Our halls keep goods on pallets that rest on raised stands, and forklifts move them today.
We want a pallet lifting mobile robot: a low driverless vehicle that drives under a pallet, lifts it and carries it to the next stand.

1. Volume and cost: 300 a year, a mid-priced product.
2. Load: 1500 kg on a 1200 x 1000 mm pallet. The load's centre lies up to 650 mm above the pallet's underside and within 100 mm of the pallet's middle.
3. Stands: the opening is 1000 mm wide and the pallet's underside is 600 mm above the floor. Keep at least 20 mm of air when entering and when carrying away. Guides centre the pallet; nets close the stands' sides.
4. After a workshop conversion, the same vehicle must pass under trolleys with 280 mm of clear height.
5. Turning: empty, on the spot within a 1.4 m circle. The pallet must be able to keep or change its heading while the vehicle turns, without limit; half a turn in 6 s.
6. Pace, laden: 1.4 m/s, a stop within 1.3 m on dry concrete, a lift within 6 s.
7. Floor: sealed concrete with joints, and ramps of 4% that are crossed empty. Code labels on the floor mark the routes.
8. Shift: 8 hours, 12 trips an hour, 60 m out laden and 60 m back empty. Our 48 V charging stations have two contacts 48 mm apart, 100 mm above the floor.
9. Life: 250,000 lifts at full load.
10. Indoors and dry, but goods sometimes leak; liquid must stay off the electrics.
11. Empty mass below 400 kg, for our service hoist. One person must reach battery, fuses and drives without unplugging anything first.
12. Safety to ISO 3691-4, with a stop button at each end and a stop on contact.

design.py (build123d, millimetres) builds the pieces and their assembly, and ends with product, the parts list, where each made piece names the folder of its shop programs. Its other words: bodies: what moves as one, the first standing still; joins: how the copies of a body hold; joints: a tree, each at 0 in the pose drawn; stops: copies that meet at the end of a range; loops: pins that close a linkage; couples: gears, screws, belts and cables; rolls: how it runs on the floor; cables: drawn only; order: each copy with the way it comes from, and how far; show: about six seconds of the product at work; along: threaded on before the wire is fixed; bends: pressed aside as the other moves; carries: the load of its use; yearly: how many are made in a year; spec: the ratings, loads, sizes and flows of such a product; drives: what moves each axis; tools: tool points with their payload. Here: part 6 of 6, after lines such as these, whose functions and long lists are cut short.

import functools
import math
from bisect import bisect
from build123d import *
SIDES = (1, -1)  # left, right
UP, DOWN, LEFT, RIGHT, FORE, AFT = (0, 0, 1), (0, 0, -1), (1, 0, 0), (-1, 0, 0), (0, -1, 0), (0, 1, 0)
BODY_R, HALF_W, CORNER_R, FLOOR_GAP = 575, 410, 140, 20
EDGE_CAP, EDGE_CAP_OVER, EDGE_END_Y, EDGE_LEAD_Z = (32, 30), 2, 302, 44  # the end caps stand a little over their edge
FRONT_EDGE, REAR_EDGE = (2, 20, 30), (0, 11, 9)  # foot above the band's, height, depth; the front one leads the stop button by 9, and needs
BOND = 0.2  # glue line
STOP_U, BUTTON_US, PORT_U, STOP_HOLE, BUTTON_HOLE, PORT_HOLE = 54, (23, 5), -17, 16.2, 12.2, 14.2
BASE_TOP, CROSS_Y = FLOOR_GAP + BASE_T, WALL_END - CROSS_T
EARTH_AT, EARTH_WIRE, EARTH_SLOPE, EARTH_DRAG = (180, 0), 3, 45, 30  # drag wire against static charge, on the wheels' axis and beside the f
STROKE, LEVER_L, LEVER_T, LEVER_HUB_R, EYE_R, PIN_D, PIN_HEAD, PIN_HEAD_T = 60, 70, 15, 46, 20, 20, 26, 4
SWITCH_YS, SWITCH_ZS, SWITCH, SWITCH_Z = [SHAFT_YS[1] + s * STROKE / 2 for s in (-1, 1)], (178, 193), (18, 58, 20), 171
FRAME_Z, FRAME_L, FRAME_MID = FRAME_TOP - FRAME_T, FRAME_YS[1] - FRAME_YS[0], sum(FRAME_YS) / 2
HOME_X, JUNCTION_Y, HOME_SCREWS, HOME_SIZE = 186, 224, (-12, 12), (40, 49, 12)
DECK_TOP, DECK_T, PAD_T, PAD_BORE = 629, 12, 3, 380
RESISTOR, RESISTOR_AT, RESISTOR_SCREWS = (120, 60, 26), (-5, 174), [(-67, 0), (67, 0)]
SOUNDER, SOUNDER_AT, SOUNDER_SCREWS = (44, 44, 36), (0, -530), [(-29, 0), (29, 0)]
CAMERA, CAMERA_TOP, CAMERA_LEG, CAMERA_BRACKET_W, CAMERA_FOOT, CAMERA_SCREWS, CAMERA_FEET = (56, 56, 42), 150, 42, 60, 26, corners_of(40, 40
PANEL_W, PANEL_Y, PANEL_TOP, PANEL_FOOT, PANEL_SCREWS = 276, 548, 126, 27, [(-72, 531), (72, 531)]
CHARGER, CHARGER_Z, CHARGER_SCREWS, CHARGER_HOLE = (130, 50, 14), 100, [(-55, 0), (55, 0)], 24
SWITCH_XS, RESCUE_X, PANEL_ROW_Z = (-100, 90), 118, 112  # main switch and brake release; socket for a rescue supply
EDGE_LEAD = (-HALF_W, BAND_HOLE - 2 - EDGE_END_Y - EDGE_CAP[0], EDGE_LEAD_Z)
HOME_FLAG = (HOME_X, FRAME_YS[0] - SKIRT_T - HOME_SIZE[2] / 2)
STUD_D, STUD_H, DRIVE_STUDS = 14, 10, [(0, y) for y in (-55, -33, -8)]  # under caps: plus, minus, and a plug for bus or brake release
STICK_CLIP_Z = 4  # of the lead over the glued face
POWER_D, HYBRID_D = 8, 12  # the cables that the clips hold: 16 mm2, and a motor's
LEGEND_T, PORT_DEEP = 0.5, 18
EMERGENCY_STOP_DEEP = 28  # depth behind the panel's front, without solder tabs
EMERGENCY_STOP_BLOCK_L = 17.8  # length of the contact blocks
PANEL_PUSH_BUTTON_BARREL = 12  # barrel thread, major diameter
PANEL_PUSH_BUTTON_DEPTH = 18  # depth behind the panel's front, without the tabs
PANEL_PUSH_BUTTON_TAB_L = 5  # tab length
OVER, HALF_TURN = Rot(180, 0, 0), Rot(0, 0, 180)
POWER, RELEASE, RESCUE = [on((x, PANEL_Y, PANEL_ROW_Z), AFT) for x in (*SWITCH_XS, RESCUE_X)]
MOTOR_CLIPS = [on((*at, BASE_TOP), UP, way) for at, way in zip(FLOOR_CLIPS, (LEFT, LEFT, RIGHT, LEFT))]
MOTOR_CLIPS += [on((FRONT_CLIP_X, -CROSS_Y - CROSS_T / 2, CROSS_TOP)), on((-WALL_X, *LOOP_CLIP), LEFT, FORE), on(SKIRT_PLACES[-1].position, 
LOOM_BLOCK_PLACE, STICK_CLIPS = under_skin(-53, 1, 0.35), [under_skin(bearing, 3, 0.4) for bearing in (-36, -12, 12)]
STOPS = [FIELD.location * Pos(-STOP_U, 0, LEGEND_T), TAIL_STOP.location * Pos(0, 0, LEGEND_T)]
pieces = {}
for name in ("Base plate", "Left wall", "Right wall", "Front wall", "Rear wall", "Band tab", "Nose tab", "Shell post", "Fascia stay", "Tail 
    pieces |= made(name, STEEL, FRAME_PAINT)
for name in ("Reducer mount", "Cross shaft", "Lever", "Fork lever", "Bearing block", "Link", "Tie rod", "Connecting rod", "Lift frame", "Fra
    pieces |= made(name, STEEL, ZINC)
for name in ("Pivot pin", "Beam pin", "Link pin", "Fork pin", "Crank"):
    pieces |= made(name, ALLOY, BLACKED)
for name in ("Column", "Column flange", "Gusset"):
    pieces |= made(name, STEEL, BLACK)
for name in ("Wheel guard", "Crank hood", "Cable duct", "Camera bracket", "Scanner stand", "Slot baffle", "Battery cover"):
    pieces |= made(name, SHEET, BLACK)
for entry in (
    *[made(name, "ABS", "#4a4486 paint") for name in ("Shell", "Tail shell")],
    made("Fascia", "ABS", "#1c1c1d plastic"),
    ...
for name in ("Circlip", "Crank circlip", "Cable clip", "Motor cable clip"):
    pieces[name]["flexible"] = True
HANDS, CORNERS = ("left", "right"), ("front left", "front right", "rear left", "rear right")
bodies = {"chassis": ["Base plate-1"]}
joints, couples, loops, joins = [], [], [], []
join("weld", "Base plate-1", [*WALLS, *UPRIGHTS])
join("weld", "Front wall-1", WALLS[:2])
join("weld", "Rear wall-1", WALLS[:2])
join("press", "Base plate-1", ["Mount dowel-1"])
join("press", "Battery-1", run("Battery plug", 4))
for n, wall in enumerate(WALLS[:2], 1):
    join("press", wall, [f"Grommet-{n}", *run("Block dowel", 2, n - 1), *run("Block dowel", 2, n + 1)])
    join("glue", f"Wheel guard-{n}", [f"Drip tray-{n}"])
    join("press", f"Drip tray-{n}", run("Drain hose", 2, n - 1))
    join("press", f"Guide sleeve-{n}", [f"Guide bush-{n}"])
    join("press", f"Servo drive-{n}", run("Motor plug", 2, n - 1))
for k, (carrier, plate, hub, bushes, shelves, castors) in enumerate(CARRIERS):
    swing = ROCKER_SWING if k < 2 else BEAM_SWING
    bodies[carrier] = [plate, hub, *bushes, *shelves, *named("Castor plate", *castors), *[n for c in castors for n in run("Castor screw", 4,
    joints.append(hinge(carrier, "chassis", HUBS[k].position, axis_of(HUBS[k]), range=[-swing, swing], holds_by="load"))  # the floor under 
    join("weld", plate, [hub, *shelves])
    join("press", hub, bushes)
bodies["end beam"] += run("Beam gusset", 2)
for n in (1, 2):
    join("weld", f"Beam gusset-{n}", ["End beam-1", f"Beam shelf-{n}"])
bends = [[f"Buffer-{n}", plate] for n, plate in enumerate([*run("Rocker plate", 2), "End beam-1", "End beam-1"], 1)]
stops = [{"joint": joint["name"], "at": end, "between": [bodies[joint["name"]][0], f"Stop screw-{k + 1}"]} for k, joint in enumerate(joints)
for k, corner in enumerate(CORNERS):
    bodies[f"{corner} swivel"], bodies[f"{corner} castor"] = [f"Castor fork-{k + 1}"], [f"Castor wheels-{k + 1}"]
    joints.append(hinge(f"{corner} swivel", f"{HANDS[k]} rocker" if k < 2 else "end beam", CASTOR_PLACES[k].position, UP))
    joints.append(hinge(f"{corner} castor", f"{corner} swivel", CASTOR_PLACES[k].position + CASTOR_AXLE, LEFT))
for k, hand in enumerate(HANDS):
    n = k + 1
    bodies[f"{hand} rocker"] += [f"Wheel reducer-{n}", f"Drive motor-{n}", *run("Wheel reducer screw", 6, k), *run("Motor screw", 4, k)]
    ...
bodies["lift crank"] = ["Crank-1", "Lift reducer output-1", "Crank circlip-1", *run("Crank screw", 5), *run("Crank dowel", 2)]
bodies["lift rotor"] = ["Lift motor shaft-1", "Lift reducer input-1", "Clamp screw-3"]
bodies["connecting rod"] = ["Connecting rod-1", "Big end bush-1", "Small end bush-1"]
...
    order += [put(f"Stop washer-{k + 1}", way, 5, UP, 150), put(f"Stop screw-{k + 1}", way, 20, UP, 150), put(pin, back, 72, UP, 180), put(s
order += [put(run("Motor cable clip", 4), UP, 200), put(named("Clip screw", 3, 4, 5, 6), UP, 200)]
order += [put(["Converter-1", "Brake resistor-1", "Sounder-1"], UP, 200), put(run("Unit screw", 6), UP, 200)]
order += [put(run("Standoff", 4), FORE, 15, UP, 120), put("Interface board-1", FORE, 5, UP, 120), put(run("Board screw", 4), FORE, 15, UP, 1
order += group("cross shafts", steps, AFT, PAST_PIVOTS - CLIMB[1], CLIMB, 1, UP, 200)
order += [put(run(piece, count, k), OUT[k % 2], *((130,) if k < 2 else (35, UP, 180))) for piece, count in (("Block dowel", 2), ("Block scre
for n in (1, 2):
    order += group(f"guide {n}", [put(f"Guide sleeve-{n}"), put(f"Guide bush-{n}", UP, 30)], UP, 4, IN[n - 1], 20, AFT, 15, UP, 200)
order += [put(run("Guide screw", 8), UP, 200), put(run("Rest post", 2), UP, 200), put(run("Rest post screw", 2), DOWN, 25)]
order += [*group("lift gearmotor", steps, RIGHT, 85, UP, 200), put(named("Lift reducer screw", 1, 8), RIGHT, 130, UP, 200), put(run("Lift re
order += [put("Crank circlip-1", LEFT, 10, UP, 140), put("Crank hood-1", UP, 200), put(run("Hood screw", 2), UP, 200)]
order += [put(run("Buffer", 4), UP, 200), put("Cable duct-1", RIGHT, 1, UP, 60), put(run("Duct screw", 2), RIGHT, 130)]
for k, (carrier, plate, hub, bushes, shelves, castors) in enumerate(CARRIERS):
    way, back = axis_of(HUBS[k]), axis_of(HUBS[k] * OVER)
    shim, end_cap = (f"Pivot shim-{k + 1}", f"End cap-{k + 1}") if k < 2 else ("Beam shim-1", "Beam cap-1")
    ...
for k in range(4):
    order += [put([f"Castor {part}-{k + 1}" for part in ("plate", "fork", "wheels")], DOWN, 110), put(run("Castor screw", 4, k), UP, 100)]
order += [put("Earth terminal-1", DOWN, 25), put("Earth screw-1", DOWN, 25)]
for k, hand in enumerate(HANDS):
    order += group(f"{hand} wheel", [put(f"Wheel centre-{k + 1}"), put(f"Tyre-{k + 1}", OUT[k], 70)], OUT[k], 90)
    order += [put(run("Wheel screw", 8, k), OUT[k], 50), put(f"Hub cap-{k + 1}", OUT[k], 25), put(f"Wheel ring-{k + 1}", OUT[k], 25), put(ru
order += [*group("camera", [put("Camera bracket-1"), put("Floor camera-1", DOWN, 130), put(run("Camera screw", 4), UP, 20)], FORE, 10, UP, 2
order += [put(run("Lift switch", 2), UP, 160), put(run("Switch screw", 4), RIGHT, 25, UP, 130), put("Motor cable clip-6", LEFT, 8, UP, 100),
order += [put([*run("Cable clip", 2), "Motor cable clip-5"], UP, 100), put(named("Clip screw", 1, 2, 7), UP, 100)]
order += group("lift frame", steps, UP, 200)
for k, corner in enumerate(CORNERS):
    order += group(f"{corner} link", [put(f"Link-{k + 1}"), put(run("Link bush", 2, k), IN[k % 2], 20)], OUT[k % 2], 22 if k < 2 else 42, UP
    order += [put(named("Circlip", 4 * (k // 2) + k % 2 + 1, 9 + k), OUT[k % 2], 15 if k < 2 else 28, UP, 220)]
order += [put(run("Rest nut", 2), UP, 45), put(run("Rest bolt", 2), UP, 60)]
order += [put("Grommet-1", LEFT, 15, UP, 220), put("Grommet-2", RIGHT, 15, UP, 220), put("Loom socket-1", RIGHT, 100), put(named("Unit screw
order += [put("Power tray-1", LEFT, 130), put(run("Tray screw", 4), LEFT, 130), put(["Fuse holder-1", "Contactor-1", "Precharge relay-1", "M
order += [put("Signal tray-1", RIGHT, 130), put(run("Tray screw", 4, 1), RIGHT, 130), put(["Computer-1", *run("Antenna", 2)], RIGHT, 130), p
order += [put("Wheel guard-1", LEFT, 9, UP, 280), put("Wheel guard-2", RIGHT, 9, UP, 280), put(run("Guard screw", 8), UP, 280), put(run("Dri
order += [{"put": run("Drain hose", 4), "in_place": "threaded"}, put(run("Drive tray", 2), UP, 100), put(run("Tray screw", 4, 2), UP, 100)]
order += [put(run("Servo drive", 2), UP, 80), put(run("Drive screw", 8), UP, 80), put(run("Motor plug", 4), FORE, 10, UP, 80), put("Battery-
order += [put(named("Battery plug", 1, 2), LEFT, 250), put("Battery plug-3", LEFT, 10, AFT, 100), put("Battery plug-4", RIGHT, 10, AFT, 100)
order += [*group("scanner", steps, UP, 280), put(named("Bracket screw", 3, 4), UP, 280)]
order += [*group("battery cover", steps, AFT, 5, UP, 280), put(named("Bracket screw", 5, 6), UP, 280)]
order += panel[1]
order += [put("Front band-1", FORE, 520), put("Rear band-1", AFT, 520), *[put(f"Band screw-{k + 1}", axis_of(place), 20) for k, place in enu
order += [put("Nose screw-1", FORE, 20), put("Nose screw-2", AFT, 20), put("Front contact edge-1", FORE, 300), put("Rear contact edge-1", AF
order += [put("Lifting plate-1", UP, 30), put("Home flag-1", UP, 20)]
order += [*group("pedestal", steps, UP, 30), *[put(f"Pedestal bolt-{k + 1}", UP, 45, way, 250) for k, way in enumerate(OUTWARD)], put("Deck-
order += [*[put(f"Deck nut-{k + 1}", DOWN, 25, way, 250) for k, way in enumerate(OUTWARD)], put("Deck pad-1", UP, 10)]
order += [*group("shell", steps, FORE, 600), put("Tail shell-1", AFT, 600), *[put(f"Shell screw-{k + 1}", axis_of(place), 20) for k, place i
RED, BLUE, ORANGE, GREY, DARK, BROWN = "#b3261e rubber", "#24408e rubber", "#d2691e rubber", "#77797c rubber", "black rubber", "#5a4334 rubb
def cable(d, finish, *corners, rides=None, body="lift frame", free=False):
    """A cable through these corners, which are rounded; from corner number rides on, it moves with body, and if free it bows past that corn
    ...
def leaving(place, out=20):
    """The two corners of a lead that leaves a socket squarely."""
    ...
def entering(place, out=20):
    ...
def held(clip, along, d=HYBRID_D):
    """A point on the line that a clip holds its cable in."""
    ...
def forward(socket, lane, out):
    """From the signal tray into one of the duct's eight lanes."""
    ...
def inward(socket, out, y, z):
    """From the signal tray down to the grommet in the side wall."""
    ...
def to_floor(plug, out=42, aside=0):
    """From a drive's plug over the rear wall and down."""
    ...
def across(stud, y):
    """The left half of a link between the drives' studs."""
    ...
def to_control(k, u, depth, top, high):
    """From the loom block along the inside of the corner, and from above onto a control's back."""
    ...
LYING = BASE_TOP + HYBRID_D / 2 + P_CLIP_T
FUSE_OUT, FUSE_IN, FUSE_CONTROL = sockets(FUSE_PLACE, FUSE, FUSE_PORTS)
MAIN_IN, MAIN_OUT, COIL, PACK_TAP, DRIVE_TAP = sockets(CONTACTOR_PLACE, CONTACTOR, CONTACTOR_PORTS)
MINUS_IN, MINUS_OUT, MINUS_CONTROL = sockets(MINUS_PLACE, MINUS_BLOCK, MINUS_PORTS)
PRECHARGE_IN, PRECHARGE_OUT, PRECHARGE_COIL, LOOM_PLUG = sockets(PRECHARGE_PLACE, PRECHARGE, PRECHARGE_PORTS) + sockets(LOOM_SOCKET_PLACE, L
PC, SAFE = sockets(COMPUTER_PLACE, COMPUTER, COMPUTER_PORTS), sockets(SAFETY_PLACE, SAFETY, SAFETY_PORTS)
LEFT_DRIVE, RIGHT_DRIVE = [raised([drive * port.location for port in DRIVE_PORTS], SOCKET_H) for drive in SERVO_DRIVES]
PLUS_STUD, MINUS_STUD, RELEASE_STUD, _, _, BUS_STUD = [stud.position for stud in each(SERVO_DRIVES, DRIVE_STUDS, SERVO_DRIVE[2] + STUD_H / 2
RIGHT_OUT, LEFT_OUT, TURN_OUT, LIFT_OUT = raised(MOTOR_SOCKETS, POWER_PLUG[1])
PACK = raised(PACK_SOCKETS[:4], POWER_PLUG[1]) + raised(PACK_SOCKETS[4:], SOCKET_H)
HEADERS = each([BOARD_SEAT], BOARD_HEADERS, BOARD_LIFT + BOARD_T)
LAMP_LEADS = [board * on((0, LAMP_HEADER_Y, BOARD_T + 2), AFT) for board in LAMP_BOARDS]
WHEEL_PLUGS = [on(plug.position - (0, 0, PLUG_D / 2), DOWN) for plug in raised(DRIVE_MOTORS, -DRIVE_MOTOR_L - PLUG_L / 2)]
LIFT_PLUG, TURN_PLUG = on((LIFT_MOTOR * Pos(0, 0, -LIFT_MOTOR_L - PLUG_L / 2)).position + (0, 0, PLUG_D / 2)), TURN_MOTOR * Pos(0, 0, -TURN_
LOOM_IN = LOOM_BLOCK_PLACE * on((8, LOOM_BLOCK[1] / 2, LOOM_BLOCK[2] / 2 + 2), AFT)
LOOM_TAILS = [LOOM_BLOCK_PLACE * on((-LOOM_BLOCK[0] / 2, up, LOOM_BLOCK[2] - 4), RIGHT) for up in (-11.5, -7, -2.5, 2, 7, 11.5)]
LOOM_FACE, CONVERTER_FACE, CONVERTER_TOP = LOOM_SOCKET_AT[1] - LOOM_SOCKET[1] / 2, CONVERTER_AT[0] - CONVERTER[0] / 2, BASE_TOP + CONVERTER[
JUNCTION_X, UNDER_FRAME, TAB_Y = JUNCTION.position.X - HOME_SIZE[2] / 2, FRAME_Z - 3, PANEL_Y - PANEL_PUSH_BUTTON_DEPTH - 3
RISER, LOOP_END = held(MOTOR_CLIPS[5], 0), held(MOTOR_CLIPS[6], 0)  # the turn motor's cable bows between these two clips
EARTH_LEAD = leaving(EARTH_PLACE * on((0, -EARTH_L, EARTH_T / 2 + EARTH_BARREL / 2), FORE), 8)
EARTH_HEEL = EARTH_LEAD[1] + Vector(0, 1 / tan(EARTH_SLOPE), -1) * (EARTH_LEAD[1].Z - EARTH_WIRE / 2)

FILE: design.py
# Supply rails
#   main switch   on the battery cover; it wakes the battery's protection board, without which every rail is dead
#   48 V drives   battery (100 A, 200 A for 10 s), 125 A fuse, contactor, 16 mm2 to the left drive and on to the right one; back by the minus block
#                 both wheels at peak, the turntable and the converter draw 175 A, for 2 s at most; the lift runs only at a standstill
#   precharge     1.5 mm2 from the contactor's battery side through the relay and its 22 ohm to the drives' side: 2.2 A at first, 95% of the pack's volts in 0.5 s
#                 the safety controller closes the contactor only once the drives report that, then drops the relay; a mirror contact shows a welded contactor
#   48 V control  battery, 10 A fuse, 1.5 mm2 to the converter; it stays on when the contactor drops
#   24 V          converter (10 A) to the computer and the safety controller; these feed scanners, camera, brakes and interface board
#   charge        rear contacts, 6 mm2 to the battery's charge port (40 A), which stays dead until docked
# Drivers and inputs
#   wheel motors, 24 A, 72 A for 2 s    left drive; one hybrid cable each: 3 x 2.5 mm2, brake pair, encoder
#   lift motor, 19 A, 47 A for 2 s      right drive, by the same cable; its two end switches go there too
#   turn motor, 10 A, 25 A for 2 s      right drive; a chain-grade hybrid cable in one length to the motor's plug; the home switch's lead is tied to it
#   contactor, 24 V 0.2 A               two outputs of the safety controller; four cores: coil and mirror contact
#   precharge relay, 24 V 0.05 A        a third output of the safety controller; its own pair, through both grommets
#   brakes, 24 V 0.7 A                  each axis' brake output; the link cable brings 24 V, CAN, safe torque off, and takes the wheels' encoder signals back
#   brake resistor                      the left drive's chopper: 58 V on 0.6 ohm takes 5.6 kW, more than the wheels give back at peak
#   stop buttons, contact edges, scanner outputs, reset button    safety controller
#   scanners, floor camera, service port, battery data            computer
#   lamps, sounder, start button                                  interface board, on 24 V and CAN from the computer
# Stopping
#   scanner field     the motors brake at 0.9 m/s2 (laden, 83 N m a wheel) and hold; the contactor stays in and the spring brakes do no work
#   stop button, edge the same ramp (stop category 1); torque off, brakes and contactor follow at standstill, or at once if the ramp is missed
#   spring brakes     4 N m x 20 = 80 N m a wheel, so that they alone come close to the ramp: 1.13 m from 1.4 m/s, and 0.9 kJ in each
#   speed             the safety controller reads both wheels, switches the fields by speed and way, and holds the robot to 1.4 m/s, and reversing and spinning to 0.3 m/s
#                     the fields allow for a floor with a friction of 0.3, on which the stop takes 1.3 m with the load 100 mm aside
#   laden             with the lift up the drives keep to 85 N m a wheel, 0.5 m/s2 along the path and 0.4 across it (a 5 m curve at full speed)
#                     the inertial unit stops the robot if the wheels slip, or if the chassis leans by a degree as it lifts a pallet that is off centre
#   lowering          only at a standstill inside a stand, with the sounder going: the scanners watch its open ends, but don't see the flanks, which its nets close
#   dead robot        24 V at the rescue socket and the release switch lift both wheel brakes; that opens torque off, and it is pushed by hand
cables = [
    cable(POWER_D, RED, *leaving(PACK[0], 140), *entering(FUSE_IN, 34)),
    cable(POWER_D, RED, *leaving(FUSE_OUT, 50), *entering(MAIN_IN, 30)),
    cable(POWER_D, RED, *leaving(MAIN_OUT, 40), PLUS_STUD + (160, 0, 0), PLUS_STUD + (STUD_D / 2, 0, 0)),
    cable(POWER_D, DARK, *leaving(PACK[1], 152), *entering(MINUS_IN, 31)),
    cable(POWER_D, DARK, *leaving(MINUS_OUT, 45), MINUS_STUD + (150, 0, 0), MINUS_STUD + (STUD_D / 2, 0, 0)),
    *[cable(POWER_D, finish, *half, *[(-p.X, p.Y, p.Z) for p in half[::-1]]) for finish, half in ((RED, across(PLUS_STUD, 298)), (DARK, across(MINUS_STUD, 308)))],
    cable(3, RED, *leaving(PACK_TAP, 12), *entering(PRECHARGE_IN, 30)),
    cable(3, RED, *leaving(PRECHARGE_OUT, 30), *entering(DRIVE_TAP, 12)),
    cable(3, GREY, *inward(SAFE[10], 22, 226, 62), (304, 226, 62), (319, 227, 77), (343, 227, 77), *entering(PRECHARGE_COIL, 14)),
    cable(3, RED, *leaving(FUSE_CONTROL, 43), (370, 215, CONVERTER_TOP)),
    cable(3, DARK, *leaving(MINUS_CONTROL, 14), (343, 236, 85), (343, 236, CONVERTER_TOP)),
    *[cable(5, finish, (s * 6, PANEL_Y, CHARGER_Z), (s * 6, 520, CHARGER_Z), (s * 220, 520, plug.position.Z), *entering(plug)) for s, finish, plug in zip(SIDES, (RED, DARK), PACK[2:4])],
    cable(3, GREY, (SWITCH_XS[0] - 3, TAB_Y, PANEL_ROW_Z), (-185, TAB_Y, PANEL_ROW_Z), *entering(PACK[5], 19)),
    cable(3, BLUE, *leaving(RESCUE * Pos(0, 0, -PORT_DEEP) * OVER, 16), *entering(RELEASE * Pos(-2.5, 0, -PANEL_PUSH_BUTTON_DEPTH - PANEL_PUSH_BUTTON_TAB_L) * OVER, 11)),
    cable(3, BLUE, (SWITCH_XS[1] - 3, TAB_Y, PANEL_ROW_Z + 1), (SWITCH_XS[1] - 3, TAB_Y, 150), (190, 513, RELEASE_STUD.Z), RELEASE_STUD - (34, 0, 0), RELEASE_STUD - (STUD_D / 2, 0, 0)),
    cable(7, GREY, *leaving(LEFT_DRIVE[1], 67), (182, 267, 80), (49, 190, 80), (49, 190, BASE_TOP + RESISTOR[2])),
    cable(5, GREY, *leaving(LEFT_DRIVE[0], 18), *entering(RIGHT_DRIVE[2], 18)),
    cable(5, GREY, *leaving(SAFE[9], 19), BUS_STUD - (140, 0, 0), BUS_STUD - (STUD_D / 2, 0, 0)),
    cable(HYBRID_D, ORANGE, *to_floor(LEFT_OUT, 56), held(MOTOR_CLIPS[0], 144), held(MOTOR_CLIPS[0], -32), *entering(WHEEL_PLUGS[0], 55), rides=5, body="left rocker", free=True),
    cable(HYBRID_D, ORANGE, *to_floor(RIGHT_OUT), held(MOTOR_CLIPS[1], 158), held(MOTOR_CLIPS[1], -42), *entering(WHEEL_PLUGS[1], 55), rides=5, body="right rocker", free=True),
    cable(HYBRID_D, ORANGE, *to_floor(LIFT_OUT), held(MOTOR_CLIPS[2], -158), held(MOTOR_CLIPS[2], 120), (-60, -90, 50), held(MOTOR_CLIPS[4], 41), held(MOTOR_CLIPS[4], -49), *entering(LIFT_PLUG, 76)),
    cable(HYBRID_D, BROWN, *to_floor(TURN_OUT, aside=-6), held(MOTOR_CLIPS[3], -220), (RISER.X, RISER.Y, LYING), RISER + (0, 0, 45), (-260, 20, LOOP_END.Z), LOOP_END - (0, 25, 0), LOOP_END + (0, 14, 0),
          TURN_PLUG.position + (-42.5, -5, 94), *entering(TURN_PLUG, 42.5), rides=6, free=True),
    cable(3, DARK, *leaving(RIGHT_DRIVE[3], 66), (-226, 268, 38), (-233, 200, 38), (-233, -50, 38), (-253, -116, 38), (-258, -116, 205), (-250, 20, 274), (JUNCTION_X, 124, 274), (JUNCTION_X, JUNCTION_Y - HOME_SIZE[0] / 2, 274), rides=7, free=True),
    cable(3, DARK, (203, HOME_FLAG[1], FRAME_Z), (203, HOME_FLAG[1], 223), (203, -175, UNDER_FRAME), (203, -110, UNDER_FRAME), (-120, 200, UNDER_FRAME), (-180, 236, 222), (JUNCTION_X, 236, 222), (JUNCTION_X, 236, FRAME_Z), rides=0),
    *[cable(3, DARK, (-266, y, SWITCH_Z + SWITCH[1] / 2), (-266, y, z), (-266, fall, z), *entering(port, 20)) for y, z, fall, port in zip(SWITCH_YS, (215, 211), (290, 270), RIGHT_DRIVE[1::-1])],
    cable(4, BLUE, *inward(PC[6], 24, 233, 56), (CONVERTER_FACE, 233, 56)),
    cable(4, BLUE, *inward(SAFE[7], 15, 219, 56), (CONVERTER_FACE, 219, 56)),
    cable(4, GREY, *inward(SAFE[6], 16, 212, 60), (308, 212, 60), (308, 170, 60), (366, 170, 60), *entering(COIL, 19)),
    cable(4, DARK, *inward(SAFE[5], 38, 212, 48), (308, 212, 48), (308, 292, 48), (308, 292, 112), *entering(STOPS[1] * Pos(0, 0, -EMERGENCY_STOP_DEEP) * OVER, 18)),
    cable(5, GREY, *inward(PC[4], 31, 205, 58), (-84, 205, 58), (-70, 135, 44), (-66, 15, 44), (-66, 15, 130), (-CAMERA[0] / 2, 15, 130)),
    cable(4, GREY, *leaving(PC[7], 16), *entering(SAFE[4], 16)),
    cable(4, GREY, *leaving(PC[3], 16), *entering(PACK[4], 188)),
    *[cable(5, DARK, *leaving(socket, out), (socket.position.X - out, 340, z), (-335, 425, z), (-180, 520, z), (-25, 520, z)) for socket, out, z in ((PC[5], 34, 157), (SAFE[3], 34, 147))],

    cable(3, DARK, *leaving(SAFE[8], 28), (-380, -EDGE_LEAD[1], EDGE_LEAD_Z), (-HALF_W - BOND, -EDGE_LEAD[1], EDGE_LEAD_Z)),
    cable(5, DARK, *forward(PC[0], 0, 18), (-298, -330, 206), (-215, -432, 192), (-70, -445, 192), (-70, -445, 117), (-70, -532, 117), (-25, -532, 117)),
    cable(5, DARK, *forward(SAFE[0], 1, 25), (-305, -333, 206), (-219, -439, 192), (-78, -452, 192), (-78, -452, 117), (-78, -544, 117), (-25, -544, 117)),
    cable(5, DARK, *forward(PC[1], 4, 30), (-298, -280, 214), (-262, -327, 210), *entering(HEADERS[0], 19)),
    cable(3, DARK, *forward(SAFE[2], 3, 45), (-319, -212, 206), (-353, -250, 200), (-372, *EDGE_LEAD[1:]), (-HALF_W - BOND, *EDGE_LEAD[1:])),
    cable(3, DARK, *leaving(HEADERS[2], 16), (-120, -324, 155), (-120, -324, 45), (-60, SOUNDER_AT[1], 45), (-SOUNDER[0] / 2, SOUNDER_AT[1], 45)),
    # The shell's controls and lamps hang on one loom with one plug; its loop lets the nose draw forward by 150, which bares the plug
    cable(4, DARK, *forward(PC[2], 6, 36), (-312, -205, 214), (-360, -243, 210), (-360, -243, 44), (-360, LOOM_FACE, 44)),
    cable(5, DARK, *forward(SAFE[1], 2, 40), (-312, -232, 206), (-346, -266, 200), (-346, -266, 44), (-346, LOOM_FACE, 44)),
    cable(5, DARK, *leaving(HEADERS[1], 19), (-250, -348, 184), (-345, -348, 184), (-353, -275, 44), (-353, LOOM_FACE, 44)),
    cable(9, DARK, *leaving(LOOM_PLUG, 132), *entering(LOOM_IN, 52)),
    cable(4, DARK, *to_control(0, STOP_U, 24, EMERGENCY_STOP_BLOCK_L / 2, 25)),
    *[cable(3, DARK, *to_control(k, u, 15, PANEL_PUSH_BUTTON_BARREL / 2 - 1, high)) for k, u, high in zip((1, 2), BUTTON_US, (25, 29))],
    cable(4, DARK, *to_control(3, PORT_U, 15, 7, 34)),
    cable(3, DARK, *leaving(LOOM_TAILS[4], 28), (-355, -385, 186), (-300, -412, 186), *entering(LAMP_LEADS[1], 24)),
    cable(3, DARK, *leaving(LOOM_TAILS[5], 16), (-352, -368, 200), *[(clip * Pos(s * 12, 0, STICK_CLIP_Z)).position for clip, way in zip(STICK_CLIPS, (1, 1, -1)) for s in (way, -way)], *entering(LAMP_LEADS[0], 30)),
    # The treads insulate, so a bare wire drags on the floor
    cable(EARTH_WIRE, "steel", *EARTH_LEAD, EARTH_HEEL, EARTH_HEEL + (0, EARTH_DRAG, 0)),
]

PAYLOAD_KG, CRANK_TORQUE = 1500, 690  # 2.4 N m x 360 x 0.8; the load asks 480, and 660 with dry, worn bushes
product = {
    "name": "Pallet lifting mobile robot, 1500 kg",
    "yearly": 300,
    "pieces": pieces,
    "bodies": bodies,
    "joins": joins,
    "joints": joints,
    "stops": stops,
    "loops": loops,
    "couples": couples,
    "bends": bends,
    "cables": cables,
    "order": order,
    "drives": [
        *[{"joint": f"{hand} wheel", "by": [f"Drive motor-{k + 1}", f"Drive motor shaft-{k + 1}"], "rated": 60, "peak": 180, "speed": 900, "brake": True} for k, hand in enumerate(HANDS)],
        {"joint": "lift crank", "by": ["Lift motor-1", "Lift motor shaft-1"], "rated": CRANK_TORQUE, "peak": 1400, "speed": 50, "brake": True},
        {"joint": "turntable", "by": ["Turn motor-1", "Turn motor shaft-1"], "rated": 450, "peak": 1000, "speed": 43, "brake": True},
    ],
    "tools": [{"on": "Deck pad-1", "at": [0, 0, DECK_TOP], "payload_kg": PAYLOAD_KG}],
    "carries": [{"on": ["Deck pad-1"], "newtons": 9.81 * PAYLOAD_KG}],
    "rolls": {"along": list(FORE), "wheels": [*[[f"{hand} wheel", f"Tyre-{k + 1}"] for k, hand in enumerate(HANDS)], *[[f"{corner} castor", f"Castor wheels-{k + 1}"] for k, corner in enumerate(CORNERS)]]},
    "show": [
        {"move": {"lift crank": 180}, "seconds": 1.2},
        {"move": {"roll": 500}, "seconds": 1.3},
        {"light": True, "move": {"lift crank": 0}, "seconds": 1.4},
        {"move": {"turntable": 180}, "seconds": 1.5},
        {"move": {"roll": 0}, "seconds": 1.3},
    ],
    "spec": {
        "size": [2 * (HALF_W + FRONT_EDGE[2] + EDGE_CAP_OVER), 2 * BODY_R + FRONT_EDGE[2] + REAR_EDGE[2], DECK_TOP],
        "grams": 300000,
        "volts": 48,
        "run_hours": 8,
        "work": [{"drive": "lift crank", "by": "motor", "out": "lift", "travel": STROKE, "newtons": 9.81 * PAYLOAD_KG, "rated": 1000 * CRANK_TORQUE}],
    },
}
